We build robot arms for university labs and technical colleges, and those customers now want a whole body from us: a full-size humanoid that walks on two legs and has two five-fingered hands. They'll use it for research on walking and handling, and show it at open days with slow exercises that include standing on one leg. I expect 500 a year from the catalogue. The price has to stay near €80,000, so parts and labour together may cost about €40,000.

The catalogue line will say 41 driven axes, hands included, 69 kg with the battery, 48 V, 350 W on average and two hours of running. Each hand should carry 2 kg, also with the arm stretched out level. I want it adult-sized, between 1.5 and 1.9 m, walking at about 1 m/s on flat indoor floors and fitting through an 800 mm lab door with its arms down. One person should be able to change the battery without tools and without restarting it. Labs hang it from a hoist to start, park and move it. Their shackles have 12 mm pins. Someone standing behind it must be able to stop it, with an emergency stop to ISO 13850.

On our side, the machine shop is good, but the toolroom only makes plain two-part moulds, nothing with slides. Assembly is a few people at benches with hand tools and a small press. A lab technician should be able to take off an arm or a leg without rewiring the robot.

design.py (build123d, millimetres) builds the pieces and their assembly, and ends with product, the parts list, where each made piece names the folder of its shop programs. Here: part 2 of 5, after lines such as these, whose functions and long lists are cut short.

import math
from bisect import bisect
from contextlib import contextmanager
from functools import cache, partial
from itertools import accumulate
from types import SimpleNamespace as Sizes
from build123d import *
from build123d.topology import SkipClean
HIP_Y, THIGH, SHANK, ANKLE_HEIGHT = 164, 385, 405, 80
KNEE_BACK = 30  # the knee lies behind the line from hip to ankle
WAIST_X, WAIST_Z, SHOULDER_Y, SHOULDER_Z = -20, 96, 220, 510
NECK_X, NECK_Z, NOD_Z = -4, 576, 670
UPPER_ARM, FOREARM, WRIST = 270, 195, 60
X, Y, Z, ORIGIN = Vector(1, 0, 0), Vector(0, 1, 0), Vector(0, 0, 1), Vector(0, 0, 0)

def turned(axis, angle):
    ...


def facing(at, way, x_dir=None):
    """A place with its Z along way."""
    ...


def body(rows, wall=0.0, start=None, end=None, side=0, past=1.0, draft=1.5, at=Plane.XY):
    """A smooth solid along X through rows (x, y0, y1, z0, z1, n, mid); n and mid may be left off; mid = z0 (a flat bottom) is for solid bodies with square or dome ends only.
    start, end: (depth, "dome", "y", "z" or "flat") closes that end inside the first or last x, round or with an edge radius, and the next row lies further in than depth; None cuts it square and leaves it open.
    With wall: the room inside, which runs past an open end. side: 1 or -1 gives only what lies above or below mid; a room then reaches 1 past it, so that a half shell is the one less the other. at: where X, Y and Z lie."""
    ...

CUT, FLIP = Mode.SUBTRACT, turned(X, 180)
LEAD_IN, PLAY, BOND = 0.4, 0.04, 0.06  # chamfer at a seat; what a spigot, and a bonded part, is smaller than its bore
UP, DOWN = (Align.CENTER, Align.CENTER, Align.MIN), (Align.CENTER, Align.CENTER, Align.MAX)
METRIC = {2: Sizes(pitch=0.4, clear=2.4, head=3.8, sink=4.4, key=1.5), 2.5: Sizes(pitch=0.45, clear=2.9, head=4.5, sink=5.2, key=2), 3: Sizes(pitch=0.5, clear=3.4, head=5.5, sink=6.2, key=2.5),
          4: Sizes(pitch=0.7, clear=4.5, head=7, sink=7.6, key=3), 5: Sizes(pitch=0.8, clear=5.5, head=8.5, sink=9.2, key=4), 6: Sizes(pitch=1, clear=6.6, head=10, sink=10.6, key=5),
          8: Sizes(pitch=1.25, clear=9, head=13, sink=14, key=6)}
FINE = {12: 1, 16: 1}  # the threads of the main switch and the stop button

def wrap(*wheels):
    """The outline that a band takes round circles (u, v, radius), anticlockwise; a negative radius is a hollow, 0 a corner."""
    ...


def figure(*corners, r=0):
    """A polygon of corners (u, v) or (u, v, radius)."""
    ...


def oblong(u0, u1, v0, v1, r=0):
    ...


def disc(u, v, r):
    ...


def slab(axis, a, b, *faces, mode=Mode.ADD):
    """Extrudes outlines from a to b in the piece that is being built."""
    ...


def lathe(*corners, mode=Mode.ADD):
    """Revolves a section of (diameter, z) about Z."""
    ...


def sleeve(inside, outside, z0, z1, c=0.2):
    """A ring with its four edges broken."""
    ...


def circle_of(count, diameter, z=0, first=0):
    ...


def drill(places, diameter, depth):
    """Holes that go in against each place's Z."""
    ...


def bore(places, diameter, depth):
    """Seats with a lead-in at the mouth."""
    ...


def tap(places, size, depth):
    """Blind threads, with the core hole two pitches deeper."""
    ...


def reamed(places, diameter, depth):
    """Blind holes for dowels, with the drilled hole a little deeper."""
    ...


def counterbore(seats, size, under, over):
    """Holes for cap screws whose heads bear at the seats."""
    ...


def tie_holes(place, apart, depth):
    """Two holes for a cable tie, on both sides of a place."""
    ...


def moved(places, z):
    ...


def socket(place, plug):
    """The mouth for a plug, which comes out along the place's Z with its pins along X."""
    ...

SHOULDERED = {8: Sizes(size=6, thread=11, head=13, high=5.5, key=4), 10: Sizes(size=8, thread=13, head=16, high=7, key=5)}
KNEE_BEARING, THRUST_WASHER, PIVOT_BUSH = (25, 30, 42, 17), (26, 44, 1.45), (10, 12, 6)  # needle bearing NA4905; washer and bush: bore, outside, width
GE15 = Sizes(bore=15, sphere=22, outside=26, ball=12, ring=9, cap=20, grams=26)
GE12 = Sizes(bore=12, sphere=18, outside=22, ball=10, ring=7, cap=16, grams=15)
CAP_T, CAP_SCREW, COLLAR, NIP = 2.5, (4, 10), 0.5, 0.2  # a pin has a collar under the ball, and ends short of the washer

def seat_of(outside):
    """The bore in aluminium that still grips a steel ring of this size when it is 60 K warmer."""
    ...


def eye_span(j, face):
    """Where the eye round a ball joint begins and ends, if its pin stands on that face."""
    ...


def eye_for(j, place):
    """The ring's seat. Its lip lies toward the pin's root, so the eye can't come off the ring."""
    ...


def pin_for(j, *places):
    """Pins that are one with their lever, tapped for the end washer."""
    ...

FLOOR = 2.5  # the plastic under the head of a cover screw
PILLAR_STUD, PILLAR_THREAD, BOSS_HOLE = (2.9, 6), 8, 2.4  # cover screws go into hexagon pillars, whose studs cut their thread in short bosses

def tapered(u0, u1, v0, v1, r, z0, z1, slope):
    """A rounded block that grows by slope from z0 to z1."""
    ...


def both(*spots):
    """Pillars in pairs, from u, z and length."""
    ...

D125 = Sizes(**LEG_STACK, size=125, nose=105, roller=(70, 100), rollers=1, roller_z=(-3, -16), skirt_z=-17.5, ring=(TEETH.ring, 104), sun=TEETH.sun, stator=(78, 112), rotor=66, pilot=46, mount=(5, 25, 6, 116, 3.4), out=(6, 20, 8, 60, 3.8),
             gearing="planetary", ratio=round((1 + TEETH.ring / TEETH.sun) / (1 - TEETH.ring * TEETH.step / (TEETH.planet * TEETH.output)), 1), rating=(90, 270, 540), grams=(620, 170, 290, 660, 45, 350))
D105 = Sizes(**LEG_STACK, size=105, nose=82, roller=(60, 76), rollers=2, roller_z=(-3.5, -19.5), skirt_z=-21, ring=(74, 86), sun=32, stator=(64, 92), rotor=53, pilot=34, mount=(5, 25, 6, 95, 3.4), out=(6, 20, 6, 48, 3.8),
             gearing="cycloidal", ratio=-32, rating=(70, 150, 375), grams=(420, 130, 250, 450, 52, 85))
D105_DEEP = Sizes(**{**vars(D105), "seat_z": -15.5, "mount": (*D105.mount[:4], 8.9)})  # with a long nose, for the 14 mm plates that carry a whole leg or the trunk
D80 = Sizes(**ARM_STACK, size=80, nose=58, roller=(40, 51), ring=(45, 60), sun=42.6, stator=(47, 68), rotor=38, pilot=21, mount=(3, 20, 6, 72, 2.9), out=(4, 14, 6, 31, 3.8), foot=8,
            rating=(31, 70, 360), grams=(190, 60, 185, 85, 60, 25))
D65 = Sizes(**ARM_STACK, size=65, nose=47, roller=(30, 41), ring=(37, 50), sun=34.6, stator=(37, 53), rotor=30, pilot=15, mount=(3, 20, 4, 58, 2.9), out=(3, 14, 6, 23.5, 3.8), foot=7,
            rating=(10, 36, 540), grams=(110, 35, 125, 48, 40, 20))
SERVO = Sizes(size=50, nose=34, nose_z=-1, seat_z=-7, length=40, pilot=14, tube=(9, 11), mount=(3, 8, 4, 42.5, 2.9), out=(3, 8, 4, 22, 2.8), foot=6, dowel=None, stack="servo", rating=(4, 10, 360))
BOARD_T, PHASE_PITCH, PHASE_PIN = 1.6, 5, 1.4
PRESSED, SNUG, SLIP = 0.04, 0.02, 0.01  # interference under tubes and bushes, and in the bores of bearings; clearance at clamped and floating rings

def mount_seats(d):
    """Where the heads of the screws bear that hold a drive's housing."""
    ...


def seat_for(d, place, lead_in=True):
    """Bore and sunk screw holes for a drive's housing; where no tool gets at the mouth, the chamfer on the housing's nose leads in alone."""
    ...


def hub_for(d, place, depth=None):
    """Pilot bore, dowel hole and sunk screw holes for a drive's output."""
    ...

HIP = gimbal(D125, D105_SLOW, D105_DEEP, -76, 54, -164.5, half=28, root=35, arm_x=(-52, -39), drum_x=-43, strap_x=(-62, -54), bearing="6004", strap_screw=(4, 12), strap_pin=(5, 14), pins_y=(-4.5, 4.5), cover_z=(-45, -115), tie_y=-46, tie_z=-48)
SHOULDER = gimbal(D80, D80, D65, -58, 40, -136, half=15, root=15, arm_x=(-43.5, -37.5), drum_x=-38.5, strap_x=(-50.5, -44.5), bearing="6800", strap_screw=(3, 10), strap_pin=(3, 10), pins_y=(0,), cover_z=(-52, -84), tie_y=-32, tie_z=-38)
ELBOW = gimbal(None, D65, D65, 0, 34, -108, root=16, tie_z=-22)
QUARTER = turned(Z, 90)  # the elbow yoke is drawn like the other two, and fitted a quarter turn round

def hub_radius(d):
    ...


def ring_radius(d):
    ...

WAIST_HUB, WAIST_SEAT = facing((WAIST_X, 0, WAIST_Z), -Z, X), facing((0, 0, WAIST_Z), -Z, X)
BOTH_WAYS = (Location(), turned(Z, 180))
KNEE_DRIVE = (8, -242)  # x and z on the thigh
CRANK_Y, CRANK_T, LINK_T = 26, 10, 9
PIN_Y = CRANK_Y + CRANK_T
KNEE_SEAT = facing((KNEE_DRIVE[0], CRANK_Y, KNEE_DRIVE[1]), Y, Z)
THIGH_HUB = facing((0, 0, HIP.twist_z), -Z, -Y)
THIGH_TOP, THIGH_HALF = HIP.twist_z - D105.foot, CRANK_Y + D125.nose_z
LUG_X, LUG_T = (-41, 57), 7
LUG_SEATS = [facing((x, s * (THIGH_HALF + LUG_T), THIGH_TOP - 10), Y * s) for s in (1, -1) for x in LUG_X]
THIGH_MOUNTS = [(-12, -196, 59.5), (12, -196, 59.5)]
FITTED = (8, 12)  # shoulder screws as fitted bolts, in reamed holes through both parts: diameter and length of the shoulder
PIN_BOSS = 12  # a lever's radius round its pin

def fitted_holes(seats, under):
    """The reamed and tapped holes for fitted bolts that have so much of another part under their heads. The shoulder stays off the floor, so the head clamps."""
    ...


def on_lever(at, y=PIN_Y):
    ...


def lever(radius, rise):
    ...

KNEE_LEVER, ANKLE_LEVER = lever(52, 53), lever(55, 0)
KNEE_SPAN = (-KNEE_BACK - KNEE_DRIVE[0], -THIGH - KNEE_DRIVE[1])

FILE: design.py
KNEE_STOP = [(-32.1, -355.1), (-13.5, -333.3), (-24.5, -323.6), (-43, -345.4)]  # a lug on the thigh; the lever cheek's two flanks lie flat on it 1.5 degrees past the ends of the knee's range


def make_thigh_head():
    y = THIGH_HALF + LUG_T
    with BuildPart() as head:
        slab(Z, THIGH_TOP, HIP.twist_z, oblong(LUG_X[0] - 8, LUG_X[1] + 8, -y, y))
        slab(Z, THIGH_TOP - 17, THIGH_TOP, *[oblong(x - 8, x + 8, s * (THIGH_HALF + 0.03), s * y) for x in LUG_X for s in (1, -1)])
        hub_for(D105, THIGH_HUB)
        slab(Z, THIGH_TOP, HIP.twist_z - 3, oblong(-4.5, 4.5, -y, 0), mode=CUT)
        drill(LUG_SEATS, FITTED[0], LUG_T)
    return head.part


def make_thigh_frame():
    (x, z), r, knee = KNEE_DRIVE, D125.size / 2 + 5, (-KNEE_BACK, -THIGH)
    with BuildPart() as frame:
        slab(Y, -THIGH_HALF, THIGH_HALF, wrap((x + r - 13, THIGH_TOP - 4, 4), (x - r + 4, THIGH_TOP - 4, 4), (x, z, r)), disc(*knee, 26))
        slab(Y, -15, 15, wrap((x, z, r), (-40, -301, -8), (-112, -312, -80), (*knee, 26), (18, -450, -36), (62, -426, 12), (89, -277, -20)))
        slab(Y, -15, 15, figure((58, -306), (64, -412, 5), (26, -402), (6, -398, 5), (0, -319, 12), (28, -316, 30), r=7), mode=CUT)
        slab(Y, -15, PIN_Y - 1, figure(*KNEE_STOP, r=2))
        slab(Y, -THIGH_HALF, CRANK_Y + D125.seat_z, disc(x, z, D125.size / 2 + 0.5), mode=CUT)
        slab(Y, -THIGH_HALF, 10, oblong(-9, 9, z, THIGH_TOP), mode=CUT)
        seat_for(D125, KNEE_SEAT)
        bore([facing((knee[0], s * THIGH_HALF, knee[1]), Y * s) for s in (1, -1)], seat_of(KNEE_BEARING[2]), KNEE_BEARING[3] + NIP)
        drill([facing((knee[0], THIGH_HALF, knee[1]), Y)], KNEE_BEARING[2] - 5, 2 * THIGH_HALF)
        fitted_holes(LUG_SEATS, LUG_T)
        tap([facing((-h, u, v), -X) for u, v, h in THIGH_MOUNTS], 3, 7)
    return frame.part


def make_crank(d, at, joint):
    with BuildPart() as crank:
        slab(Y, CRANK_Y, PIN_Y, wrap((0, 0, hub_radius(d)), (*at, PIN_BOSS)))
        hub_for(d, crank_hub(at))
        pin_for(joint, on_lever(at))
    return crank.part


def crank_hub(pin):
    return facing((0, CRANK_Y, 0), Y, Vector(pin[0], 0, pin[1]))


def link_outline(x, z, eye, waist):
    """Two eyes, at the origin and at x, z, and the shank between them."""
    length, neck, blend = math.hypot(x, z), eye + 13, 30
    return wrap((0, 0, eye), (neck, -waist - blend, -blend), (length - neck, -waist - blend, -blend), (length, 0, eye), (length - neck, waist + blend, -blend),
                (neck, waist + blend, -blend)).moved(turned(Z, math.degrees(math.atan2(z, x))))


def make_knee_link():
    with BuildPart() as link:
        slab(Y, *eye_span(GE15, PIN_Y), link_outline(*KNEE_SPAN, 17.5, 7))
        for at in ((0, 0), KNEE_SPAN):
            eye_for(GE15, on_lever(at))
    return link.part


CHEEK_SCREWS, CHEEK_UNDER = [(20, -66), (52, -66), (26, -101)], 4.5  # fitted bolts: they pass the knee's torque in shear, and line up the two shaft bores
CHEEK_TIE = (19, -46)
SET_SCREW = (5, 8)
SHAFT_LOCK = facing((-(KNEE_BEARING[0] + SNUG) / 2 - SET_SCREW[1], -CRANK_Y - CRANK_T / 2, 0), -X)
SHANK_MOUNTS = [(2, -92, CRANK_Y + CRANK_T), (38, -92, CRANK_Y + CRANK_T), (24, -245, CRANK_Y)]
APRON_MOUNTS = [(y, -84, 60) for y in (-15, 15)]


def cheek_seats(side):
    return [facing((x, side * (CRANK_Y + CHEEK_UNDER), z), Y * side) for x, z in CHEEK_SCREWS]


def make_knee_cheek(side):
    """The cheek on the +Y side has the lever for the knee link."""
    y0, y1 = side * CRANK_Y, side * (CRANK_Y + CRANK_T)
    with BuildPart() as cheek:
        slab(Y, y0, y1, wrap((0, 0, 21), (2, -92, 7), (26, -100, 10), (48, -94, 11), (52, -64, 10), *([(78, -12, -42), (*KNEE_LEVER, PIN_BOSS)] if side > 0 else [])))
        bore([facing((0, min(y0, y1), 0), -Y)], KNEE_BEARING[0], CRANK_T)
        drill(cheek_seats(side), FITTED[0], CHEEK_UNDER)
        drill(moved(cheek_seats(side), CRANK_T), SHOULDERED[FITTED[0]].head + 1, CRANK_T)
        drill([facing((x, y1, z), Y * side) for x, z, _ in SHANK_MOUNTS[:2]], 3, CRANK_T)
        if side > 0:
            pin_for(GE15, on_lever(KNEE_LEVER))
        else:
            drill(moved([SHAFT_LOCK], 2), SET_SCREW[0], SET_SCREW[1] + 4)
            tie_holes(facing((CHEEK_TIE[0], y1, CHEEK_TIE[1]), -Y), 4.5, CRANK_T)
    return cheek.part


def make_knee_shaft():
    y, d = PIN_Y, KNEE_BEARING[0] + SNUG
    with BuildPart() as shaft:
        lathe((13, 0.4 - y), (13.8, -y), (d - 1, -y), (d, 0.5 - y), (d, y), (30, y), (30, y + 1.5), (13.8, y + 1.5), (13, y + 1.1))
    return shaft.part


KNEE_RACE_Y = THIGH_HALF - NIP - KNEE_BEARING[3]  # the inner faces of the knee bearings


def make_knee_spacer():
    """Backs one inner ring against the other while the shaft is pressed in; until then its collar centres it in the frame."""
    (bore, inner, outside, _), y = KNEE_BEARING, KNEE_RACE_Y
    half = [(bore + 0.2, y - 0.5), (bore + 1.2, y), (inner - 0.4, y), (inner - 0.4, 2), (outside - 5.6, 2)]
    with BuildPart() as spacer:
        lathe(*half, *[(d, -z) for d, z in reversed(half)])
    return spacer.part


# ---------------------------------------------------------------- shank and ankle
ANKLE_DRIVE = (35, -170)  # x and z on the shank
ANKLE_SEAT = facing((ANKLE_DRIVE[0], CRANK_Y, ANKLE_DRIVE[1]), Y, Z)
ANKLE_SPAN = (KNEE_BACK - ANKLE_DRIVE[0], -SHANK - ANKLE_DRIVE[1])
FORK_UNDER = 5
FORK_SEATS = [facing((0, CRANK_Y + FORK_UNDER, z), Y) for z in (114, 142)]  # from the ankle
CRADLE_Y, CRADLE_X, LEVER_Y, LEVER_T = 49, 24, -9, 16
TRUNNIONS, ROD_FOOT = [facing((0, s * CRADLE_Y, 0), Y * s) for s in (1, -1)], on_lever(ANKLE_LEVER, LEVER_Y)
LEVER_BLEND = 10  # the radius at both sides of the lever's root
ROLL_PIVOT, PIVOT_SUNK = (10, 10), 2.5  # the shoulder screw on which the instep turns, and how deep its shoulder sits in the cradle
ROLL_SEAT, ROLL_HUB = facing((-62, 0, 0), -X, Z), facing((-62, 0, 0), -X, Z)
AT_ANKLE = Pos(KNEE_BACK, 0, -SHANK)


def make_shank_frame():
    (x, z), r = ANKLE_DRIVE, D105.size / 2 + 4.5
    with BuildPart() as frame:
        slab(Y, -CRANK_Y, CRANK_Y, wrap((52, -66, 8), (20, -66, 8), (0, -103, -14), (x, z, r), (-8, -240, -20), (17, -295, 5), (37, -295, 5), (56, -240, -14), (x, z, r), (74, -102, -14)))
        slab(Y, -CRANK_Y, CRANK_Y + D105.seat_z, disc(x, z, D105.size / 2 + 0.5), mode=CUT)
        slab(Y, CRANK_Y + D105.nose_z, CRANK_Y, oblong(x - r - 1, x + r + 1, z - r - 4, z + r + 5), mode=CUT)
        seat_for(D105, ANKLE_SEAT)
        slab(Y, -CRANK_Y, CRANK_Y, disc(36, -78, 11), mode=CUT)
        fitted_holes(cheek_seats(1) + cheek_seats(-1), CHEEK_UNDER)
        fitted_holes([AT_ANKLE * way * seat for way in BOTH_WAYS for seat in FORK_SEATS], FORK_UNDER)
        tap([facing((h, y, z), X) for y, z, h in APRON_MOUNTS], 3, 7)
        tap([facing((SHANK_MOUNTS[2][0], s * CRANK_Y, SHANK_MOUNTS[2][1]), Y * s) for s in (1, -1)], 3, 7)
    return frame.part


def make_fork_leg():
    y0, y1 = eye_span(GE15, CRADLE_Y)
    with BuildPart() as leg:
        slab(X, -30, 30, figure((CRANK_Y, 154), (CRANK_Y, 103, 6), (y0, 40, 30), (y0, -20), (y1, -20), (y1, 44, 30), (PIN_Y, 104, 12), (PIN_Y, 154)))
        slab(Y, CRANK_Y, y1, wrap((0, 0, 17), (9, 44, 20), (7, 147, 5), (-7, 147, 5), (-9, 44, 20)), mode=Mode.INTERSECT)
        drill(FORK_SEATS, FITTED[0], FORK_UNDER)
        drill(moved(FORK_SEATS, CRANK_T), SHOULDERED[FITTED[0]].head + 1, CRANK_T)
        eye_for(GE15, TRUNNIONS[0])
    return leg.part


def make_ankle_rod():
    top, low, (x, z) = eye_span(GE12, PIN_Y)[0], eye_span(GE12, LEVER_Y)[0], ANKLE_SPAN
    with BuildPart() as rod:
        slab(X, -22, 22, figure((top, 16), (top, -88, 60), (low, z + 30, 20), (low, z - 16), (low + LINK_T, z - 16), (low + LINK_T, z + 20, 20), (top + 13, -90, 60), (top + 13, -50, 60), (top + LINK_T, -20, 30), (top + LINK_T, 16)))
        slab(Y, low, top + 13, link_outline(x, z, 14.5, 7.5), mode=Mode.INTERSECT)
        for place in (on_lever((0, 0)), on_lever(ANKLE_SPAN, LEVER_Y)):
            eye_for(GE12, place)
    return rod.part


def make_rod_pin():
    """Goes through the cradle's lever; its end washer draws the ball and its head up to both sides."""
    top, d = COLLAR + GE12.ball - NIP, GE12.bore - SNUG
    with BuildPart() as pin:
        lathe((0, -LEVER_T - 1.5), (GE12.cap - 1, -LEVER_T - 1.5), (GE12.cap, -LEVER_T - 1), (GE12.cap, -LEVER_T), (d, -LEVER_T), (d, top - LEAD_IN), (d - 2 * LEAD_IN, top), (0, top))
        tap([Pos(0, 0, top)], *CAP_SCREW)
    return pin.part


def make_ankle_cradle():
    back, wall, inside, root = -62 - D80.nose_z, -62 - D80.seat_z, D80.size / 2 + 0.5, (LEVER_Y - LEVER_T, 12)
    with BuildPart() as cradle:
        slab(Z, -13, 13, figure((wall, -CRADLE_Y), (CRADLE_X, -CRADLE_Y, 12), (CRADLE_X, CRADLE_Y, 12), (wall, CRADLE_Y)))
        slab(Z, -13, 13, figure((wall, -inside), (CRADLE_X - 10, -inside, 5), (CRADLE_X - 10, inside, 5), (wall, inside)), mode=CUT)
        slab(X, back, wall, wrap((0, 0, ring_radius(D80)), (-CRADLE_Y, 13, 0), (-CRADLE_Y, -13, 0), (0, 0, ring_radius(D80)), (CRADLE_Y, -13, 0), (CRADLE_Y, 13, 0)))
        slab(Z, -13, 13, *[disc(wall + 5.2, s * (inside - 1.5), 5.2) for s in (1, -1)], mode=CUT)  # corner reliefs
        seat_for(D80, ROLL_SEAT, lead_in=False)
        slab(Z, 13, 24, oblong(CRADLE_X - 10, CRADLE_X + 5, *root))
        slab(X, CRADLE_X - 10, CRADLE_X, *[figure((y, 13, LEVER_BLEND), (y, 24), (0, 24), (0, 0), (y + run, 0), (y + run, 13)) for y, run in zip(root, (-LEVER_BLEND - 1, LEVER_BLEND + 1))])
        slab(Y, LEVER_Y - LEVER_T, LEVER_Y, wrap((CRADLE_X - 10, 13, 0), (31, 2.5, -10.5), (*ANKLE_LEVER, 10.5), (42, 18, 14), (CRADLE_X - 4, 28, 6)))
        bore([ROD_FOOT * Pos(0, 0, -LEVER_T) * FLIP], GE12.bore, LEVER_T)
        pin_for(GE15, *TRUNNIONS)
        drill([facing((CRADLE_X, 0, 0), X)], ROLL_PIVOT[0], PIVOT_SUNK)
        drill([facing((CRADLE_X, 0, 0), X)], SHOULDERED[ROLL_PIVOT[0]].size, 10)
    return cradle.part


# ---------------------------------------------------------------- foot
SHOE = (-105, 170, 82, 42)  # heel, toe, half width, corner radius
PLATE_Z = (6 - ANKLE_HEIGHT, 14 - ANKLE_HEIGHT)
INSTEP_X = CRADLE_X + 1  # the upright leans toward the cradle when the toe is loaded
UPRIGHT_X = (-68, INSTEP_X + 6)
UPRIGHT_SEATS = [facing((x, y, PLATE_Z[0] + 5.2), -Z) for x in UPRIGHT_X for y in (-20, 20)]
TOE_BOSSES, HEEL_BOSSES = [(135, -45), (135, 45), (66, -56), (66, 56)], [(-88, -34), (-88, 34)]
TOE_PILLAR, HEEL_PILLAR = 45, 40


def make_foot_plate():
    heel, toe, half, r = SHOE
    with BuildPart() as plate:
        slab(Z, *PLATE_Z, oblong(heel + 8.5, toe - 8.5, 8.5 - half, half - 8.5, r - 8.5))
        slab(Z, *PLATE_Z, *[oblong(74, 122, *span, 8) for span in ((-62, -28), (-16, 16), (28, 62))], mode=CUT)
        counterbore(UPRIGHT_SEATS, 5, 2.8, 5.2)
        counterbore([facing((x, y, PLATE_Z[1] - FLOOR), -Z) for x, y in TOE_BOSSES + HEEL_BOSSES], 3, FLOOR, 8 - FLOOR)
    return plate.part


def upright(x, x0, x1, r):
    slab(X, x0, x1, wrap((0, 0, r), (-27, PLATE_Z[1] + 16, 0), (27, PLATE_Z[1] + 16, 0)))
    slab(X, x - 6, x + 6, oblong(-27, 27, PLATE_Z[1], PLATE_Z[1] + 16))
    tap([facing((x, y, PLATE_Z[1]), -Z) for y in (-20, 20)], 5, 11)


def make_heel_upright():
    with BuildPart() as heel:
        upright(UPRIGHT_X[0], -62 - D80.foot, -62, hub_radius(D80))
        hub_for(D80, ROLL_HUB)
    return heel.part


def make_instep_upright():
    with BuildPart() as instep:
        upright(UPRIGHT_X[1], INSTEP_X, INSTEP_X + LINK_T, 12)
        bore([facing((INSTEP_X, 0, 0), -X)], PIVOT_BUSH[1] - PRESSED, LINK_T)
        drill([facing((INSTEP_X + LINK_T, 0, 0), X)], SHOULDERED[ROLL_PIVOT[0]].head + 1, LINK_T - PIVOT_BUSH[2])
    return instep.part


# ---------------------------------------------------------------- upper arm, forearm, wrist and neck
def post(above, below, length, out_y, mounts=()):
    """A bracket that hangs on a twist output, length above the cross axis whose drive it carries."""
    return Sizes(above=above, below=below, length=length, out_y=out_y, hub=facing((0, 0, length), -Z, -Y), seat=facing((0, out_y, 0), Y, Z), mounts=[(0, z, out_y + below.nose_z) for z in mounts])


UPPER_POST = post(D65, D65, UPPER_ARM + SHOULDER.twist_z, ELBOW.roll_x, (62, 108))
FORE_POST = post(D65, SERVO, FOREARM + ELBOW.twist_z, 23, (42, 68))
NECK_POST, NECK_WAY = post(SERVO, SERVO, NOD_Z - NECK_Z, 23), FLIP * turned(Z, 180)
ELBOW_MOUNTS = [(0, -68, ELBOW.roll_x + D65.foot), (0, -90, ELBOW.roll_x + D65.foot)]
SERVO_Y, POST_TIE, WRIST_TIE = FORE_POST.out_y, 90, (-8, -20)
TIE_POST = facing((4.3, SERVO_Y + SERVO.seat_z, 49), -Y)  # a pillar in forearm and neck, to which the loom is tied ahead of its plug
CROSS_HUB = facing((0, SERVO_Y, 0), Y, -Z)
BEND_X = 20
WRIST_MOUNTS = {s: [(x, -31, y) for x in (-4, 8)] for s, y in ((1, SERVO_Y + SERVO.foot), (-1, 20))}
BEND_SEAT, BEND_HUB = facing((BEND_X, 0, -WRIST), X, Y) * turned(Z, 25), facing((BEND_X, 0, 0), X, -Z)


def plain_hub(d):
    """The same output with longer screws, whose heads are not sunk."""
    return Sizes(**{**vars(d), "out": (d.out[0], d.out[1] + 4, *d.out[2:4], d.foot)})


def make_post_bracket(p):
    r, y0, y1, under = hub_radius(p.above), p.out_y + p.below.seat_z, p.out_y + p.below.nose_z, p.length - p.above.foot
    with BuildPart() as bracket:
        slab(Z, under, p.length, wrap((0, 0, r), (r, y1, 0), (-r, y1, 0)))
        slab(Y, y0, y1, wrap((0, 0, ring_radius(p.below)), (r, under, 0), (-r, under, 0)))
        if p.below is D65:
            slab(Y, y0 - 8, y0, oblong(-r, r, 40, under))
            slab(Y, y0 - 8, y0, oblong(4 - r, r - 4, 30, under, 6), mode=CUT)
            tie_holes(facing((0, y1, POST_TIE), Y), 4.5, y1 - y0)
        else:
            drill([TIE_POST], 3, y1 - y0)
        hub_for(plain_hub(p.above), p.hub)
        seat_for(p.below, p.seat)
        if p.mounts:
            drill([facing((x, y, z), Y) for x, z, y in p.mounts], 3, y1 - y0)
    return bracket.part


def make_wrist_link():
    r, web, y1 = hub_radius(SERVO), (-34, -28), SERVO_Y + SERVO.foot
    x0, x1 = BEND_X + SERVO.seat_z, BEND_X + SERVO.nose_z
    with BuildPart() as link:
        slab(Y, SERVO_Y, y1, wrap((0, 0, r), (-x1, web[1], 0), (x1, web[1], 0)))
        slab(Z, *web, figure((-x1, y1), (-x1, -20, 12), (x1, -20), (x1, y1)))
        slab(X, x0, x1, wrap((0, -WRIST, ring_radius(SERVO)), (y1, web[0], 0), (y1, web[1], 0), (-20, web[1], 0), (-20, web[0], 0)))
        hub_for(SERVO, CROSS_HUB)
        seat_for(SERVO, BEND_SEAT)
        tie_holes(facing((WRIST_TIE[0], y1, WRIST_TIE[1]), Y), 4, SERVO.foot)
        tap([facing((x, s * y, z), Y * s) for s, mounts in WRIST_MOUNTS.items() for x, z, y in mounts], 3, 7)
    return link.part


# ---------------------------------------------------------------- torso cage and what it holds
CAGE_Y, CAGE_T, CAGE_X, BULKHEAD_T = 56, 8, 62, 4
SHELF_Z, BACK_BAR_X, BATTERY_TOP = 310, -84, 500
BASE_Z, BASE_HALF = (WAIST_Z - D105_DEEP.nose_z, WAIST_Z - D105_DEEP.seat_z), 42
BASE_DOWEL, BASE_DOWEL_X = (6, 18), 35  # two dowels through each side carry the trunk's pitching moment into the base; their holes are reamed through both at assembly
DECK_TOP = NECK_Z + SERVO.nose_z
# x and z of the screws that go through the cage's sides into each cross piece
CAGE_SCREWS = {"base": [(x, sum(BASE_Z) / 2) for x in (-26, -13, 13, 26)], "shelf": [(x, SHELF_Z + 4) for x in (-85, 45)],
               "bar": [(BACK_BAR_X + 4, z) for z in (512, 548)], "deck": [(x, DECK_TOP - 4) for x in (-40, 45)]}
BULKHEAD_SCREWS = [(s * (CAGE_Y + 4), z) for s in (1, -1) for z in (272, 420, 555)]
COMPUTER_SCREWS = [(x, z) for x in (-66, 46) for z in (345, 425)]
IMU_SCREWS = [(-13, 214), (13, 214)]
CHEST_BOSSES, YOKE_BOSSES = both((42, 272, 25), (78, 448, 50)), both((46, 562, 30))
POWER_BOARD, POWER_Z, POWER_POSTS = (132, 84), 326, [(y, z) for y in (-51, 51) for z in (-25, 25)]
POWER_PORTS = {"J1": (-32, 35), "J2": (-39, -17), "J3": (24, -33), "J4": (-24, -33), "J5": (0, -33), "J6": (58, -8), "J7": (-58, -8), "J8": (30, -8),
               "J9": (58, 14), "J10": (-58, 14), "J11": (59, 36), "J12": (47, 36), "J13": (22, 36), "J14": (-17, 36), "J15": (35, 36)}
# socket of the power board: its rail, its bus, its pins and its blade fuse in amperes
BRANCHES = {"J3": ("LEGL", "CAN1", 8, 15), "J4": ("LEGR", "CAN2", 8, 15), "J5": ("WAIST", "CAN3", 4, 7.5), "J6": ("ARML", "CAN3", 4, 7.5), "J7": ("ARMR", "CAN4", 4, 7.5), "J8": ("NECK", "CAN4", 4, 2)}
BRAKE_FUSE = 4
RESISTOR_AT, RESISTOR_SCREWS, PEEP_Z, PEEP_POSTS = (29, 428), [(-10.7, -19.8), (10.7, 19.8)], 560, [(-14, 3), (14, 3)]
CAMERA_Z, CAMERA_POSTS, DOCK_AT, SPEAKER_AT = 434, (-58, 58), (-34, 440), (36, 520)
LAMP_POSTS, LAMP_POST, LAMP_SOCKET = [(-61, 500), (61, 500)], 40, (-48, 503)
SHOULDER_SEAT = facing((0, SHOULDER_Y + SHOULDER.foot_y, SHOULDER_Z), Y, Vector(1, 0, -1).normalized())
BARREL = SHOULDER_Y + SHOULDER.foot_y - CAGE_Y - CAGE_T
BARREL_SEATS, LINER_POSTS, LINER_POST = circle_of(6, 98, 5 - BARREL, 30), circle_of(2, 124, -BARREL, 90), 70
NECK_SEAT = facing((NECK_X, 0, NECK_Z), Z, X)
ON_BULKHEAD = CAGE_X + BULKHEAD_T
LEG_TIE, DECK_TIE, STOP_TIE, BULKHEAD_TIES = (26, 228), (-38, -32), (10, 34), [(5, 420), (-49, 468)]


def cage_seats(*pieces, sides=(1, -1)):
    return [facing((x, s * (CAGE_Y + CAGE_T), z), Y * s) for s in sides for piece in pieces for x, z in CAGE_SCREWS[piece]]


def base_dowels(y, sides=(1, -1)):
    return [facing((x, s * y, sum(BASE_Z) / 2), Y * s) for s in sides for x in (-BASE_DOWEL_X, BASE_DOWEL_X)]


def bulkhead_place(y, z, x=0):
    return facing((ON_BULKHEAD + x, y, z), X)


RANGER_PLACE, RANGER_EYES, RANGER_Z = turned(Z, 33) * Pos(68, 0, BASE_Z[1]), (-14, 0, 14), 124
RANGER_SEATS, RANGER_PORT = [Pos(0, y, -3) * FLIP for y in (-10, 10)], facing((-1, 0, 18), Z, Y)
LIFTING_EYE = (-124, 572, 14)  # x, z and radius: the robot hangs by these two on its gantry, to start, to park and to be carried


def make_torso_base():
    with BuildPart() as base:
        slab(Z, *BASE_Z, wrap((69, 23, 4), (52, CAGE_Y - 4, 4), (-BASE_HALF, CAGE_Y, 0), (-56, 20, 4), (-56, -20, 4), (-BASE_HALF, -CAGE_Y, 0), (BASE_HALF, -CAGE_Y, 0)))
        seat_for(D105_DEEP, WAIST_SEAT)
        reamed(base_dowels(CAGE_Y), BASE_DOWEL[0] - SNUG, BASE_DOWEL[1] - CAGE_T)
        tap(moved(cage_seats("base"), -CAGE_T), 4, 10)
        tap([facing((-h, u, v), -X) for u, v, h in BELT_MOUNTS], 3, 7)
        counterbore([RANGER_PLACE * seat for seat in RANGER_SEATS], 3, 3, BASE_Z[1] - BASE_Z[0])
    return base.part


BELT_MOUNTS, WAIST_MOUNTS = [(y, sum(BASE_Z) / 2, 60) for y in (-12, 12)], [(s * (CAGE_Y + 4), 180, 35) for s in (1, -1)]
BACK_MOUNTS = [(s * (CAGE_Y + 4), 278, 68) for s in (1, -1)] + [(y, 532, -BACK_BAR_X) for y in (-47, 47)]
SHELF_END, GRIP = -113, (45, 426, 470)  # the grip's half width, bottom and top
DOOR_MOUNTS = [(y, z, 1 - SHELF_END) for y in (-40, 40) for z in (340, 486)]  # the door is screwed to the pack, and comes out with it
DOOR_THREADS = [facing((-h, y, z), -X) for y, z, h in DOOR_MOUNTS]


def make_torso_side():
    outer = CAGE_Y + CAGE_T
    on_face = lambda spots: [facing((x, outer, z), Y) for x, z in spots]
    with BuildPart() as side:
        slab(Y, CAGE_Y, outer, figure((-35, 135, 20), (-BASE_HALF, BASE_Z[1], 6), (-BASE_HALF, BASE_Z[0], 2), (BASE_HALF, BASE_Z[0], 2), (BASE_HALF, BASE_Z[1], 6), (35, 135, 20),
                                      (35, 205, 30), (CAGE_X, 258, 10), (CAGE_X, DECK_TOP, 3), (-60, DECK_TOP, 10), (-88, 556, 6), (-100, 480, 30),
                                      (-100, 306, 6), (-68, 294, 8), (-68, 262, 10), (-35, 205, 30)))
        slab(Y, CAGE_Y, outer, wrap(LIFTING_EYE, (-86, 546, 0), (-56, DECK_TOP, 0), (-78, DECK_TOP + 30, -30)))
        slab(Y, CAGE_Y, outer, disc(*LIFTING_EYE[:2], 7), oblong(-54, 34, 332, 442, 12), oblong(-40, 36, 240, 296, 12), oblong(-14, 14, 122, 196, 12), disc(0, SHOULDER_Z, 38), mode=CUT)
        drill(cage_seats(*CAGE_SCREWS, sides=[1]), METRIC[4].clear, CAGE_T)
        drill(base_dowels(outer, [1]), BASE_DOWEL[0], CAGE_T)
        drill([SHOULDER_SEAT * p for p in moved(BARREL_SEATS, -5)], 4, CAGE_T)
        drill(on_face(COMPUTER_SCREWS + IMU_SCREWS) + [SHOULDER_SEAT * p for p in LINER_POSTS], 3, CAGE_T)
        tie_holes(on_face([LEG_TIE])[0] * QUARTER, 5.5, CAGE_T)
        tap([facing((CAGE_X, y, z), X) for y, z in BULKHEAD_SCREWS[:3]], 4, 10)
        tap([facing((-h, y, z), -X) for y, z, h in (WAIST_MOUNTS[0], BACK_MOUNTS[0])], 3, 7)
    return side.part


def make_battery_shelf():
    with BuildPart() as shelf:
        slab(Z, SHELF_Z, SHELF_Z + 8, oblong(SHELF_END, 56, -CAGE_Y, CAGE_Y))
        slab(Z, SHELF_Z, SHELF_Z + 8, oblong(-84, -28, -38, 38, 10), oblong(-8, 42, -38, 38, 10), mode=CUT)
        tap(moved(cage_seats("shelf"), -CAGE_T), 4, 10)
        tap([LATCH_PLACE * seat for seat in moved(LATCH_SEATS, -3)], 3, 10)
        counterbore(RESERVE_SEATS, 4, 2.6, 5.4)
    return shelf.part


RESERVE_SEATS = [Pos(-18, y, SHELF_Z + 2.6) for y in (-26, 26)]


def make_back_bar():
    with BuildPart() as bar:
        slab(X, BACK_BAR_X, BACK_BAR_X + 8, oblong(-CAGE_Y, CAGE_Y, BATTERY_TOP, 555))
        slab(X, BACK_BAR_X, BACK_BAR_X + 8, oblong(-40, -14, 508, 526, 6), oblong(14, 40, 508, 526, 6), mode=CUT)
        tap(moved(cage_seats("bar"), -CAGE_T), 4, 10)
        drill([facing((-h, y, z), -X) for y, z, h in BACK_MOUNTS[2:]], 3, 8)
        drill([SWITCH_PLACE], 12, 8)
        drill([POST_PLACE], STOP_THREAD - FINE[STOP_THREAD], 8)
        drill([POST_PLACE * seat for seat in POST_SEATS], METRIC[3].clear, 8)
    return bar.part


def make_stop_post():
    """Carries the stop button out through the back cover."""
    d, high = STOP_POST
    with BuildPart() as post:
        sleeve(STOP_THREAD - FINE[STOP_THREAD], d, 0, high)
        drill([Pos(0, 0, high)], STOP_THREAD, 18)
        tap(moved(POST_SEATS, -8), 3, 10)
    return post.part


POST_PLACE, SWITCH_PLACE = (facing((BACK_BAR_X, y, 540), -X) for y in (0, -33))
STOP_POST, STOP_THREAD, POST_SEATS = (28, 38), 16, [p * FLIP for p in circle_of(2, 21.5, -8)]
STOP_PLACE, KNOB_Z, KNOB_STUD = POST_PLACE * Pos(0, 0, STOP_POST[1]), 14, 8
CAMERA_HOLE = -38.5
COLLAR_SEATS = [Pos(NECK_X, y, DECK_TOP + FLOOR) for y in (-48, 48)]


def make_neck_deck():
    with BuildPart() as deck:
        slab(Z, DECK_TOP - 8, DECK_TOP, oblong(-50, 53, -CAGE_Y, CAGE_Y))
        slab(Z, DECK_TOP - 8, NECK_Z + SERVO.seat_z, disc(NECK_X, 0, SERVO.size / 2 + 0.5), mode=CUT)
        seat_for(SERVO, NECK_SEAT)
        tap(moved(cage_seats("deck"), -CAGE_T), 4, 10)
        drill(moved(COLLAR_SEATS, -FLOOR), 3, 8)
        drill([Pos(CAMERA_HOLE, 0, DECK_TOP)], 15, 8)
        for place in (Pos(*DECK_TIE, DECK_TOP), Pos(*STOP_TIE, DECK_TOP) * QUARTER):
            tie_holes(place, 4.5, 8)
    return deck.part


def bulkhead_threads():
    return {"power": [(y, POWER_Z + z) for y, z in POWER_POSTS], "camera": [(0, CAMERA_Z + z) for z in CAMERA_POSTS],
            "dock": [(DOCK_AT[0] + y, DOCK_AT[1]) for y in (-14, 14)], "speaker": [(SPEAKER_AT[0], SPEAKER_AT[1] + z) for z in (-25, 25)],
            "lamp": LAMP_POSTS, "peep": [(y, PEEP_Z + z) for y, z in PEEP_POSTS], "resistor": [(RESISTOR_AT[0] + y, RESISTOR_AT[1] + z) for y, z in RESISTOR_SCREWS]}


def make_bulkhead():
    with BuildPart() as plate:
        slab(X, CAGE_X, ON_BULKHEAD, figure((-68, 263), (68, 263), (68, 425), (87, 438), (87, 458), (68, 471), (68, 572), (-68, 572), (-68, 471), (-87, 458), (-87, 438), (-68, 425), r=5))
        slab(X, CAGE_X, ON_BULKHEAD, oblong(-38, 38, 286, 362, 10), oblong(-44, 14, 506, 556, 10), oblong(DOCK_AT[0] - 9.5, DOCK_AT[0] + 9.5, DOCK_AT[1] - 6, DOCK_AT[1] + 6, 2), mode=CUT)
        drill([bulkhead_place(*p) for p in BULKHEAD_SCREWS], METRIC[4].clear, BULKHEAD_T)
        drill([bulkhead_place(*p) for p in CHEST_BOSSES | YOKE_BOSSES], METRIC[3].clear, BULKHEAD_T)
        drill([bulkhead_place(*p) for spots in bulkhead_threads().values() for p in spots], 3, BULKHEAD_T)
        for p in BULKHEAD_TIES:
            tie_holes(bulkhead_place(*p), 4.5, BULKHEAD_T)
    return plate.part


BARREL_D = 87

def make_shoulder_barrel():
    d = D80
    with BuildPart() as barrel:
        lathe((d.nose, d.nose_z), (BARREL_D - 2, d.nose_z), (BARREL_D, d.nose_z - 1), (BARREL_D, 5 - BARREL), (108, 5 - BARREL), (108, -BARREL), (d.size + 2, -BARREL), (d.size + 1, 0.5 - BARREL), (d.size + 1, d.seat_z),
              (d.nose + 2 * LEAD_IN, d.seat_z), (d.nose, d.seat_z + LEAD_IN))
        counterbore(mount_seats(d), d.mount[0], d.mount[4], 4)
        drill(BARREL_SEATS, METRIC[4].clear, 5)
        drill([facing((BARREL_D / 2, 0, 5 - d.length), X)], 20, 8)
    return barrel.part


def make_battery():
    back = -DOOR_MOUNTS[0][2]
    with BuildPart() as pack:
        slab(X, back, CAGE_X - 0.3, oblong(0.3 - CAGE_Y, CAGE_Y - 0.3, SHELF_Z + 8, BATTERY_TOP - 0.3, 8))
        slab(X, CAGE_X - 5, CAGE_X, oblong(-CAGE_Y, CAGE_Y, 330, 484), oblong(-49, 49, 484, BATTERY_TOP), mode=CUT)  # it bears on its foot and its top corners, clear of all screws
        with Locations(facing((CAGE_X - 5, *DOCK_AT), X)):  # the socket, with a funnel that gathers the dock
            add([tapered(-8.2, 8.2, -4.7, 4.7, 2, -9, 0, 0), tapered(-8.2, 8.2, -4.7, 4.7, 2, -2.5, 0, 0.6)], mode=CUT)
        slab(X, back, back + 32, oblong(-GRIP[0], GRIP[0], GRIP[1] - 14, GRIP[2], 10), mode=CUT)
        slab(Y, -GRIP[0] - 1, GRIP[0] + 1, oblong(back, back + 10, GRIP[1], GRIP[1] + 14, 4))  # the handle, with room for the fingers behind it
        drill(DOOR_THREADS, 3, 7)
    return pack.part


def make_battery_dock():
    with BuildPart() as dock:
        slab(Z, 0, 4, oblong(-18, 18, -7, 7, 4))
        slab(Z, -15, 12, oblong(-8, 8, -4.5, 4.5, 2))
        add(tapered(-7, 7, -3.5, 3.5, 1, -17, -15, 0.5))
        drill([Pos(y, 0, 4) for y in (-14, 14)], METRIC[3].clear, 4)
    return dock.part


# the latch is drawn from the end of the shelf; its bolt stands up behind the pack, and a thumb presses it down
LATCH_PLACE, LATCH_SEATS, LATCH_THROW = Pos(SHELF_END, 0, SHELF_Z + 8), [facing((-3, y, -4), -X) for y in (-15, 15)], 5


def make_latch_case():
    with BuildPart() as case:
        slab(X, -3, 0, oblong(-20, 20, -8, -0.5, 2))
        slab(X, -9.5, 0, oblong(-10, 10, -15, -0.5))
        slab(X, -8.1, -1.1, oblong(-8.1, 8.1, -13.5, 0), mode=CUT)
        slab(X, -10, -8, oblong(-6.1, 6.1, -13.5, 0), mode=CUT)
        drill(LATCH_SEATS, METRIC[3].clear, 3)
    return case.part


def make_latch_bolt():
    with BuildPart() as bolt:
        slab(Y, -8, 8, figure((-8, -7.5), (-1.2, -7.5), (-1.2, LATCH_THROW), (-2.2, LATCH_THROW), (-8, -0.5)))
        slab(Y, -6, 6, oblong(-18, -7, -7.5, -4, 1))
    return bolt.part


RESERVE_PORT = facing((20, -24, SHELF_Z - 42), -Z, Y)


def make_reserve_pack():
    with BuildPart() as pack:
        slab(Z, SHELF_Z - 42, SHELF_Z, oblong(-66, 44, -36, 36, 6))
        drill(moved(RESERVE_SEATS, -2.6), 4, 10)
        socket(RESERVE_PORT, "XT30")
    return pack.part


# a computer's Z points away from the cage's side, and its X forward
COMPUTER_AT = (-10, 385)
COMPUTER_PORTS = {"power": ("JST XH 4", 0), "A": ("USB-C", 16), "B": ("USB-C", -16), "C": ("JST GH 4", 29), "D": ("JST GH 4", -29)}
LINK_PORTS = {(s, k): facing((x, s * 46, 14), Y * s, X) for s in (1, -1) for k, x in enumerate((-22, 6))}


def computer_port(name):
    return facing((50, COMPUTER_PORTS[name][1], 14), X, Y)


def make_computer():
    with BuildPart() as unit:
        slab(Z, 0, 2, oblong(-61, 61, -46, 46, 4))
        slab(Z, 0, 22, oblong(-50, 50, -46, 46, 4))
        slab(Z, 22, 38, *[oblong(-48, 48, y - 1, y + 1) for y in range(-42, 43, 7)])
        slab(Z, 22, 39, oblong(-26, 26, -26, 26, 4))
        lathe((20, 26), (49, 26), (49, 39), (20, 39), mode=CUT)
        with PolarLocations(17, 7):
            Box(16, 1.2, 38, align=UP)
        drill([Pos(x - COMPUTER_AT[0], z - COMPUTER_AT[1], 2) for x, z in COMPUTER_SCREWS], METRIC[3].clear, 2)
        for name, (plug, _) in COMPUTER_PORTS.items():
            socket(computer_port(name), plug)
        for place in LINK_PORTS.values():
            socket(place, "JST GH 4")
    return unit.part


IMU_PORT, CAMERA_PORT, SPEAKER_PORT = facing((0, 12, 7), Y, X), facing((-13, -30, 9), -X, Y), facing((-19, 0, 12), -X, Y)
CAMERA_EYES, PEEP_PORT = (-34, -12, 12, 34), facing((0, -8, -4), -Y, X)


def make_chest_camera():
    with BuildPart() as camera:
        slab(Z, 0, 2, oblong(-18, 18, -2, 7, 3))
        slab(Z, -8, 5, oblong(-9, 9, -8, 7, 2))
        lathe((0, 5), (6, 5), (6, 14), (5, 14.5), (0, 14.5))
        drill([Pos(*p, 2) for p in PEEP_POSTS], METRIC[3].clear, 2)
        socket(PEEP_PORT, "JST GH 4")
    return camera.part


def ranger_eyes():
    """The three lenses, which lie on an arc just inside the belt."""
    return [facing((10 - y * y / 160, y, RANGER_Z - BASE_Z[1]), X) for y in RANGER_EYES]


def make_range_sensor():
    with BuildPart() as sensor:
        slab(Z, 0, RANGER_PORT.position.Z, oblong(-6, 6, -18, 18, 1))
        with Locations(*ranger_eyes()):
            Cylinder(2.5, 6, align=DOWN)
        drill(moved(RANGER_SEATS, -3), 3, 7)
        socket(RANGER_PORT, "JST GH 4")
    return sensor.part


def make_brake_resistor():
    with BuildPart() as resistor:
        slab(Z, 0, 2.5, oblong(-14.5, 14.5, -25, 25))
        slab(Y, -25, 25, figure((-7.5, 0), (7.5, 0), (7.5, 16, 3), (-7.5, 16, 3)))
        slab(Y, -25, 25, *[oblong(x - 0.6, x + 0.6, 14, 16) for x in (-3, 0, 3)], mode=CUT)
        drill([Pos(*p, 2.5) for p in RESISTOR_SCREWS], METRIC[3].clear, 2.5)
    return resistor.part


def make_inertial_unit():
    with BuildPart() as unit:
        slab(Z, 0, 2, oblong(-17, 17, -12, 12, 3))
        slab(Z, 0, 12, oblong(-9, 9, -12, 12))
        drill([Pos(x, 0, 2) for x, _ in IMU_SCREWS], METRIC[3].clear, 2)
        socket(IMU_PORT, "JST GH 4")
    return unit.part


def make_depth_camera():
    with BuildPart() as camera:
        slab(Z, 0, 2, oblong(-5, 5, -63, 63, 4))
        slab(Z, 0, 26, oblong(-13, 13, -49, 49, 12))
        drill([Pos(0, z, 26) for z in CAMERA_EYES], 12, 2)
        drill([Pos(0, z, 2) for z in CAMERA_POSTS], METRIC[3].clear, 2)
        socket(CAMERA_PORT, "USB-C")
    return camera.part


def make_speaker():
    with BuildPart() as speaker:
        slab(Z, 0, 4, oblong(-6, 6, -30, 30, 4))
        slab(Z, 0, 22, oblong(-19, 19, -20, 20, 5))
        lathe((0, 18), (12, 17), (34, 22), (0, 22), mode=CUT)
        drill([Pos(0, z, 4) for z in (-25, 25)], METRIC[3].clear, 4)
        socket(SPEAKER_PORT, "JST PH 2")
    return speaker.part


def make_stop_button():
    with BuildPart() as button:
        lathe((0, -16), (STOP_THREAD, -16), (STOP_THREAD, 0), (24, 0), (24, 6), (20, 6), (20, KNOB_Z), (KNOB_STUD, KNOB_Z), (KNOB_STUD, KNOB_Z + 7), (0, KNOB_Z + 7))
    return button.part


def make_stop_knob():
    """Is screwed on when the back cover is shut."""
    with BuildPart() as knob:
        lathe((0, 8), (KNOB_STUD, 8), (KNOB_STUD, 0), (40, 0), (40, 10, 5), (0, 13))
    return knob.part


def make_main_switch():
    with BuildPart() as button:
        lathe((0, -16), (12, -16), (12, 0), (16, 0), (16, 33), (12, 33), (12, 35, 1), (0, 35))
    return button.part


def make_standoff(length):
    with BuildPart() as pillar:
        with BuildSketch():
            RegularPolygon(2.5, 6, major_radius=False)
        extrude(amount=length)
        Cylinder(1.5, BULKHEAD_T, align=DOWN)
        drill([Pos(0, 0, length)], 3, 7)
    return pillar.part


def make_pillar(length):
    d, stud = PILLAR_STUD
    with BuildPart() as pillar:
        with BuildSketch():
            RegularPolygon(2.5, 6, major_radius=False)
        extrude(amount=length)
        lathe((0, length), (d, length), (d, length + stud - 1.5), (d - 1.2, length + stud), (0, length + stud))
        drill([FLIP], 3, PILLAR_THREAD)
    return pillar.part


def make_power_board():
    with BuildPart() as board:
        slab(Z, 0, BOARD_T, oblong(-POWER_BOARD[0] / 2, POWER_BOARD[0] / 2, -POWER_BOARD[1] / 2, POWER_BOARD[1] / 2))
        drill([Pos(y, z, BOARD_T) for y, z in POWER_POSTS], 3.2, BOARD_T)
        drill([Pos(*POWER_PORTS["J1"], BOARD_T) * Pos(s * 3.6, 0, 0) for s in (1, -1)], 4.5, BOARD_T)  # XT60
    return board.part


# ---------------------------------------------------------------- head frame and face
FACE_X, FACE_HALF = (50, 58), 60
VISOR_X, VISOR_PILLAR, VISOR_POSTS = 68, 25, [(s * y, z) for y, z in ((44, 0), (53, 89.5)) for s in (1, -1)]
HEAD_MOUNTS = [(sum(FACE_X) / 2, z, FACE_HALF) for z in (0, 84)]
DISPLAY_PLACE, DISPLAY_SCREWS = facing((FACE_X[1], 0, 46), X), [Pos(y, z, 2) for y in (-52, 52) for z in (-26, 26)]
FACE_CAMERA_Z, HEAD_TIE = 99, 24
DISPLAY_PORTS = {"bus": facing((-14, -14, 0), -Z, X), "camera": facing((-30, 6, 0), -Z, X)}


def make_head_frame():
    y1 = SERVO_Y + SERVO.foot
    with BuildPart() as frame:
        slab(Y, SERVO_Y, y1, wrap((0, 0, hub_radius(SERVO)), (FACE_X[0], -10, 0), (FACE_X[0], 14, 0)))
        hub_for(SERVO, CROSS_HUB)
        tap(moved(FACE_SEATS, -4.5), 3, 7)
        tie_holes(facing((HEAD_TIE, y1, 0), Y, Z), 4, SERVO.foot)
    return frame.part


FACE_SEATS = [facing((FACE_X[0] + 4.5, SERVO_Y + SERVO.foot / 2, z), X) for z in (-5, 9)]


def make_face_plate():
    with BuildPart() as plate:
        slab(X, *FACE_X, oblong(-FACE_HALF, FACE_HALF, -12, 94, 4))
        slab(X, *FACE_X, oblong(-44, 44, 18, 84, 8), mode=CUT)
        slab(X, FACE_X[1], VISOR_X, *[disc(y, z, 3.5) for y, z in VISOR_POSTS])
        drill([facing((VISOR_X, y, z), X) for y, z in VISOR_POSTS], METRIC[3].clear, VISOR_X - FACE_X[0])
        counterbore(FACE_SEATS, 3, 4.5, 3.5)
        drill([DISPLAY_PLACE * p for p in moved(DISPLAY_SCREWS, -2)], 3, 8)
        tap([facing((x, s * y, z), Y * s) for x, z, y in HEAD_MOUNTS for s in (1, -1)], 3, 7)
    return plate.part


def make_face_display():
    with BuildPart() as display:
        slab(Z, 0, 2, oblong(-57, 57, -32, 32, 4))
        slab(Z, 0, 39, oblong(-47, 47, -32, 44, 8))
        slab(Z, 14, 37, oblong(-20, 20, 40, 62, 6))
        drill([Pos(0, FACE_CAMERA_Z - DISPLAY_PLACE.position.Z, 37)], 10, 2)
        drill(DISPLAY_SCREWS, METRIC[3].clear, 2)
        socket(DISPLAY_PORTS["bus"], "Nano-Fit 2x2")
        socket(DISPLAY_PORTS["camera"], "USB-C")
    return display.part


# ---------------------------------------------------------------- hand: the left one, with its palm toward -Y and its thumb toward +X
# A finger's frame lies in its knuckle: it points along -Z and bends about -X.
KNUCKLE_Z, FINGER_X = -128, {"index": 33, "middle": 11, "ring": -11, "little": -33}
PHALANX, TIP, THUMB, FINGER_HALF, FINGER_BEND = 42, 44, 64, 9.5, 85
PUSH_Y, PUSHER, LUG_Z = 7, (12, 20, 60), 16  # the pusher's axis; its diameter, front and back; the root of the knuckle lugs
FINGER_LEVER, PUSH_LINK = (6.5, 6), 10  # y and z of a straight finger's lever pin; the link to it leans 11 degrees at most, so the pusher is loaded along its axis
ANCHOR, HORN = (-5.2, 4.7), (5.2, 4.7)  # y and z of the curl link's pins, from the knuckle and from the middle joint
CURL = math.hypot(HORN[0] - ANCHOR[0], HORN[1] - PHALANX - ANCHOR[1])
SWING_AT, THUMB_AT, THUMB_SLANT, SWING_RANGE = (31.5, -11, -60), (50, 0, -48), 35, (15, 100)
SWING_BUSH, SWING_LUGS, SWING_PIN_Z = (6, 8, 4), (-7.5, 9), 4  # the thumb's spindle turns in two bushes, in lugs of the palm below and above its hub
SWING_SOCKET = (4.04, 1.51)  # diameter and flat: the motor's shaft slides into the spindle, and gives it torque only
PALM_BAR = (KNUCKLE_Z + LUG_Z, KNUCKLE_Z + LUG_Z + 12)
HAND_MOUNTS = {1: [(x, sum(PALM_BAR) / 2, 14.5) for x in (-22, 22)], -1: [(-26, -84, 3), (4, -84, 3)]}
HAND_BOARD, HAND_BOARD_AT, HAND_POSTS = (56, 24), (0, 3, -49), (-24, 24)
HAND_PORTS = {"J1": (0, 7.8), "J2": (-21, -8.6), "J3": (-7, -8.6), "J4": (7, -8.6), "J5": (21, -8.6), "J6": (-10, 8.4), "J7": (10, 8.4)}
LEAD_HOLE, PALM_TIE = (0, -68), (22.5, -32)
HINGE_PIN, LINK_PIN, NYLON_GRIP = 3, 2, 0.08  # smooth dowels, and their interference in the sintered parts
FINGER_POSE = {"left": (42, 40, 36, 22), "right": (26, 22, 20, 18)}
THUMB_POSE = {"left": (86, 2), "right": (78, 14)}


def knuckle_lugs(spans):
    for a, b in spans:
        slab(X, a, b, wrap((0, 0, 4.8), (4.8, LUG_Z, 0), (-8, LUG_Z, 0), (*ANCHOR, 2.8)))


def make_palm_frame():
    r, (x, y, z), (swing_x, swing_y, swing_z) = hub_radius(SERVO), HAND_BOARD_AT, SWING_AT
    with BuildPart() as comb:
        knuckle_lugs([(max(x - 15, -44), x - 7) for x in FINGER_X.values()] + [(40, 44)])
        drill([facing((44, 0, 0), X)], HINGE_PIN - SNUG / 2, 88)
        drill([facing((44, *ANCHOR), X)], LINK_PIN, 88)
    with BuildPart() as frame:
        slab(X, BEND_X, BEND_X + SERVO.foot, wrap((0, 0, r), (-12, -30, 0), (12, -30, 0)))
        slab(Y, -12, 12, figure((-26, -36), (BEND_X + SERVO.foot, -36), (BEND_X + SERVO.foot, -27.5), (BEND_X, -27.5), (BEND_X, -30, 2.5), (-26, -30)))
        slab(Y, -3, 0, figure((-29, -36), (-41, -70), (-41, PALM_BAR[1]), (swing_x + 6, PALM_BAR[1]), (swing_x + 6, -46), (BEND_X + SERVO.foot, -46, 3), (BEND_X + SERVO.foot, -36)))
        for lug in SWING_LUGS:
            slab(Z, swing_z + lug, swing_z + lug + SWING_BUSH[2], oblong(swing_x - 6, swing_x + 6, swing_y - 6, 0))
            drill([Pos(swing_x, swing_y, swing_z + lug + SWING_BUSH[2])], SWING_BUSH[1] - PRESSED, SWING_BUSH[2])
        slab(Z, *PALM_BAR, figure((-44, -8), (22, -8), (22, -18.5), (38, -18.5), (44, -8), (44, 11), (40, 14.5), (-40, 14.5), (-44, 11)))
        add(comb.part.moved(Pos(0, 0, KNUCKLE_Z)))
        slab(Y, 0, y, *[disc(x + u, z, 3) for u in HAND_POSTS])
        hub_for(SERVO, BEND_HUB)
        drill([facing((PALM_TIE[0], 13, PALM_TIE[1]), Y)], 3.4, 26)
        drill([facing((LEAD_HOLE[0], 0, LEAD_HOLE[1]), Y)], 8.5, 3)
        drill([Pos(u, PUSH_Y, PALM_BAR[1]) for u in FINGER_X.values()] + [Pos(*SWING_AT[:2], PALM_BAR[1])], PUSHER[0], 12)
        drill([facing((x + u, y, z), Y) for u in HAND_POSTS], 2.5, 6)
        drill([facing((u, -h, v), -Y) for u, v, h in HAND_MOUNTS[-1]], 3, 3)
        tap([facing((u, h, v), Y) for u, v, h in HAND_MOUNTS[1]], 3, 7)
    return frame.part


def make_pusher_case():
    d, front, back = PUSHER
    with BuildPart() as case:
        lathe((4.1, front), (d - BOND, front), (d - BOND, back), (0, back), (0, front + 21), (4.1, front + 21))
    return case.part


def make_pusher_rod():
    with BuildPart() as rod:
        lathe((0, 3), (4, 3), (4, 24), (0, 24))
        slab(X, -2.2, 2.2, figure((-2.2, 3.6), (-2.2, -2.2, 2), (2.2, -2.2, 2), (2.2, 3.6)))
        slab(X, -0.85, 0.85, oblong(-3, 3, -3, 2.5), mode=CUT)
        drill([facing((2.2, 0, 0), X)], LINK_PIN - SNUG / 2, 4.4)
    return rod.part


def make_swing_motor():
    with BuildPart() as case:
        lathe((0, PALM_BAR[0] - SWING_AT[2]), (PUSHER[0] - BOND, PALM_BAR[0] - SWING_AT[2]), (PUSHER[0] - BOND, -8), (4.1, -8), (4.1, -16), (0, -16))
        slab(Z, PALM_BAR[0] - SWING_AT[2], -8, oblong(-7, -4.8, -6, 6), mode=CUT)  # its leads lie on this flat while it is pushed in
    return case.part


def make_swing_shaft():
    with BuildPart() as shaft:
        lathe((0, -15.95), (4, -15.95), (4, 1), (3.4, 1.3), (0, 1.3))
        slab(Z, -7.8, 2, oblong(1.5, 3, -2, 2), mode=CUT)
    return shaft.part


def swing_socket():
    return (disc(0, 0, SWING_SOCKET[0] / 2) - oblong(SWING_SOCKET[1], 3, -3, 3)).face()


def make_thumb_spindle():
    low, high = SWING_LUGS[0], SWING_LUGS[1] + SWING_BUSH[2]
    with BuildPart() as spindle:
        sleeve(2, SWING_BUSH[0] - PLAY, low, high, 0.3)
        slab(Z, low, high, swing_socket(), mode=CUT)
        drill([facing((0, 3, SWING_PIN_Z), Y)], LINK_PIN, 6)
    return spindle.part


def finger_body(rows, **ends):
    return body([(z, -half, half, -thick, thick, 3.2) for z, half, thick in rows], draft=0, at=Plane(ORIGIN, x_dir=Z, z_dir=Y), **ends)


def finger_root():
    """The tongue between two knuckle lugs, slotted for the links, with the lever's pin hole."""
    slab(X, -6.7, 6.7, wrap((0, 0, 3.8), (-7.6, -4.8, -3.8), (-6, -13, 0), (8, -13, 0), (*FINGER_LEVER, 3)))
    slab(X, -7, 7, disc(*FINGER_LEVER, (LINK_PIN - NYLON_GRIP) / 2), disc(0, 0, 1.6), mode=CUT)
    slab(X, -2.4, 2.4, oblong(-12, 12, -12, 12), mode=CUT)


def make_phalanx():
    with BuildPart() as phalanx:
        add(finger_body([(-PHALANX - 8, FINGER_HALF, 9.5), (-28, FINGER_HALF + 0.5, 10), (-10.5, FINGER_HALF + 0.5, 10.5)]))
        slab(X, -11, 11, wrap((0, -PHALANX, 7.5), (12, 9 - PHALANX, 0), (12, 0, 0), (-12, 0, 0), (-12, 14 - PHALANX, 0)), mode=Mode.INTERSECT)
        finger_root()
        slab(X, -1.4, 1.4, oblong(-12, 8.2, -PHALANX, -10), mode=CUT)
        slab(X, -5.3, 5.3, oblong(-12, 12, -PHALANX - 9, 10.3 - PHALANX), mode=CUT)
        slab(X, -11, 11, disc(0, -PHALANX, (HINGE_PIN - NYLON_GRIP) / 2), mode=CUT)
    return phalanx.part


def make_fingertip():
    with BuildPart() as tip:
        add(finger_body([(-TIP, 8.5, 7.5), (-24, FINGER_HALF, 9), (-8.5, FINGER_HALF, 9.3)], start=(10, "dome")))
        slab(X, -11, 11, figure((-4.5, -8), (-12, -8), (-12, -19)), mode=CUT)
        slab(X, -5, 5, wrap((0, 0, 4.5), (-4.5, -10, 0), (8, -10, 0), (*HORN, 2.8)))
        slab(X, -1, 1, oblong(-12, 12, -8.3, 12), mode=CUT)
        slab(X, -5, 5, disc(0, 0, 1.6), disc(*HORN, (LINK_PIN - NYLON_GRIP) / 2), mode=CUT)
    return tip.part


def make_thumb():
    with BuildPart() as thumb:
        add(body([(-THUMB, -9, 9, -18, -2, 3), (-48, -10, 10, -14, 4, 3), (-32, -10.5, 10.5, -10.5, 10, 3), (-10.5, -10.5, 10.5, -10.5, 10.5, 3.2)], start=(10, "dome"), draft=0, at=Plane(ORIGIN, x_dir=Z, z_dir=Y)))
        finger_root()
    return thumb.part


def thumb_knuckle():
    """The thumb's knuckle on its base, whose X points away from the swing axis."""
    return Pos(THUMB_AT) * turned(Y, -THUMB_SLANT) * turned(Z, -90)


def make_thumb_base():
    low, high = SWING_LUGS[0] + SWING_BUSH[2] + 0.25, SWING_LUGS[1] - 0.25
    with BuildPart() as barrel:
        add(body([(LUG_Z, -11, 11, -9, 15.5, 3.6), (36, -11, 11, -8, 16.5, 2.8), (PUSHER[2], -8.5, 8.5, -2, 15.5, 2.2)], draft=0, at=Plane(ORIGIN, x_dir=Z, z_dir=Y)))
        knuckle_lugs([(-10, -7), (7, 10)])
        drill([facing((10, 0, 0), X)], HINGE_PIN - NYLON_GRIP, 20)
        drill([Pos(0, PUSH_Y, PUSHER[2])], PUSHER[0], PUSHER[2] - LUG_Z)
    with BuildPart() as base:
        slab(Z, low, high, disc(0, 0, 6.5))
        slab(Y, -4.5, 4.5, figure((0, low), (10, low), (25, -20), (28, -17), (15.5, 0.5), (10, high), (0, high)))
        add(barrel.part.moved(thumb_knuckle()))
        drill([Pos(0, 0, high)], SWING_BUSH[0], high - low)
        drill([facing((0, 7, SWING_PIN_Z), Y)], LINK_PIN - NYLON_GRIP, 14)
    return base.part


def flat_link(end):
    with BuildPart() as link:
        slab(X, -0.75, 0.75, wrap((0, 0, 2.2), (0, end, 2.2)))
        drill([facing((0.75, 0, z), X) for z in (0, end)], 2.1, 1.5)
    return link.part


def make_curl_link():
    return flat_link(-CURL)


def make_push_link():
    return flat_link(PUSH_LINK)


def make_hand_board():
    with BuildPart() as board:
        slab(Z, 0, BOARD_T, oblong(-HAND_BOARD[0] / 2, HAND_BOARD[0] / 2, -HAND_BOARD[1] / 2, HAND_BOARD[1] / 2))
        drill([Pos(u, 0, BOARD_T) for u in HAND_POSTS], 2.7, BOARD_T)
    return board.part


def push_linkage(bend):
    """z of the pusher's pin and the lean of its link, when the finger is bent so far."""
    y, z = lever(math.hypot(*FINGER_LEVER), math.degrees(math.atan2(*FINGER_LEVER[::-1])) - bend)
    lean = math.asin((y - PUSH_Y) / PUSH_LINK)
    return z + PUSH_LINK * math.cos(lean), math.degrees(lean)


def curl_angles(bend):
    """The bend of the fingertip and the slant of its link, when the finger is bent so far."""
    phase = lambda c: math.degrees(math.atan2(c.imag, c.real))
    swing = lambda degrees: complex(math.cos(math.radians(degrees)), math.sin(math.radians(degrees)))
    anchor, horn, joint = complex(*ANCHOR), complex(*HORN), -1j * PHALANX * swing(-bend)
    reach = anchor - joint
    towards = phase(reach) - math.degrees(math.acos((abs(reach) ** 2 + abs(horn) ** 2 - CURL ** 2) / (2 * abs(reach) * abs(horn))))
    return phase(horn) - towards - bend, (-phase(joint + abs(horn) * swing(towards) - anchor) + 90) % 360 - 180
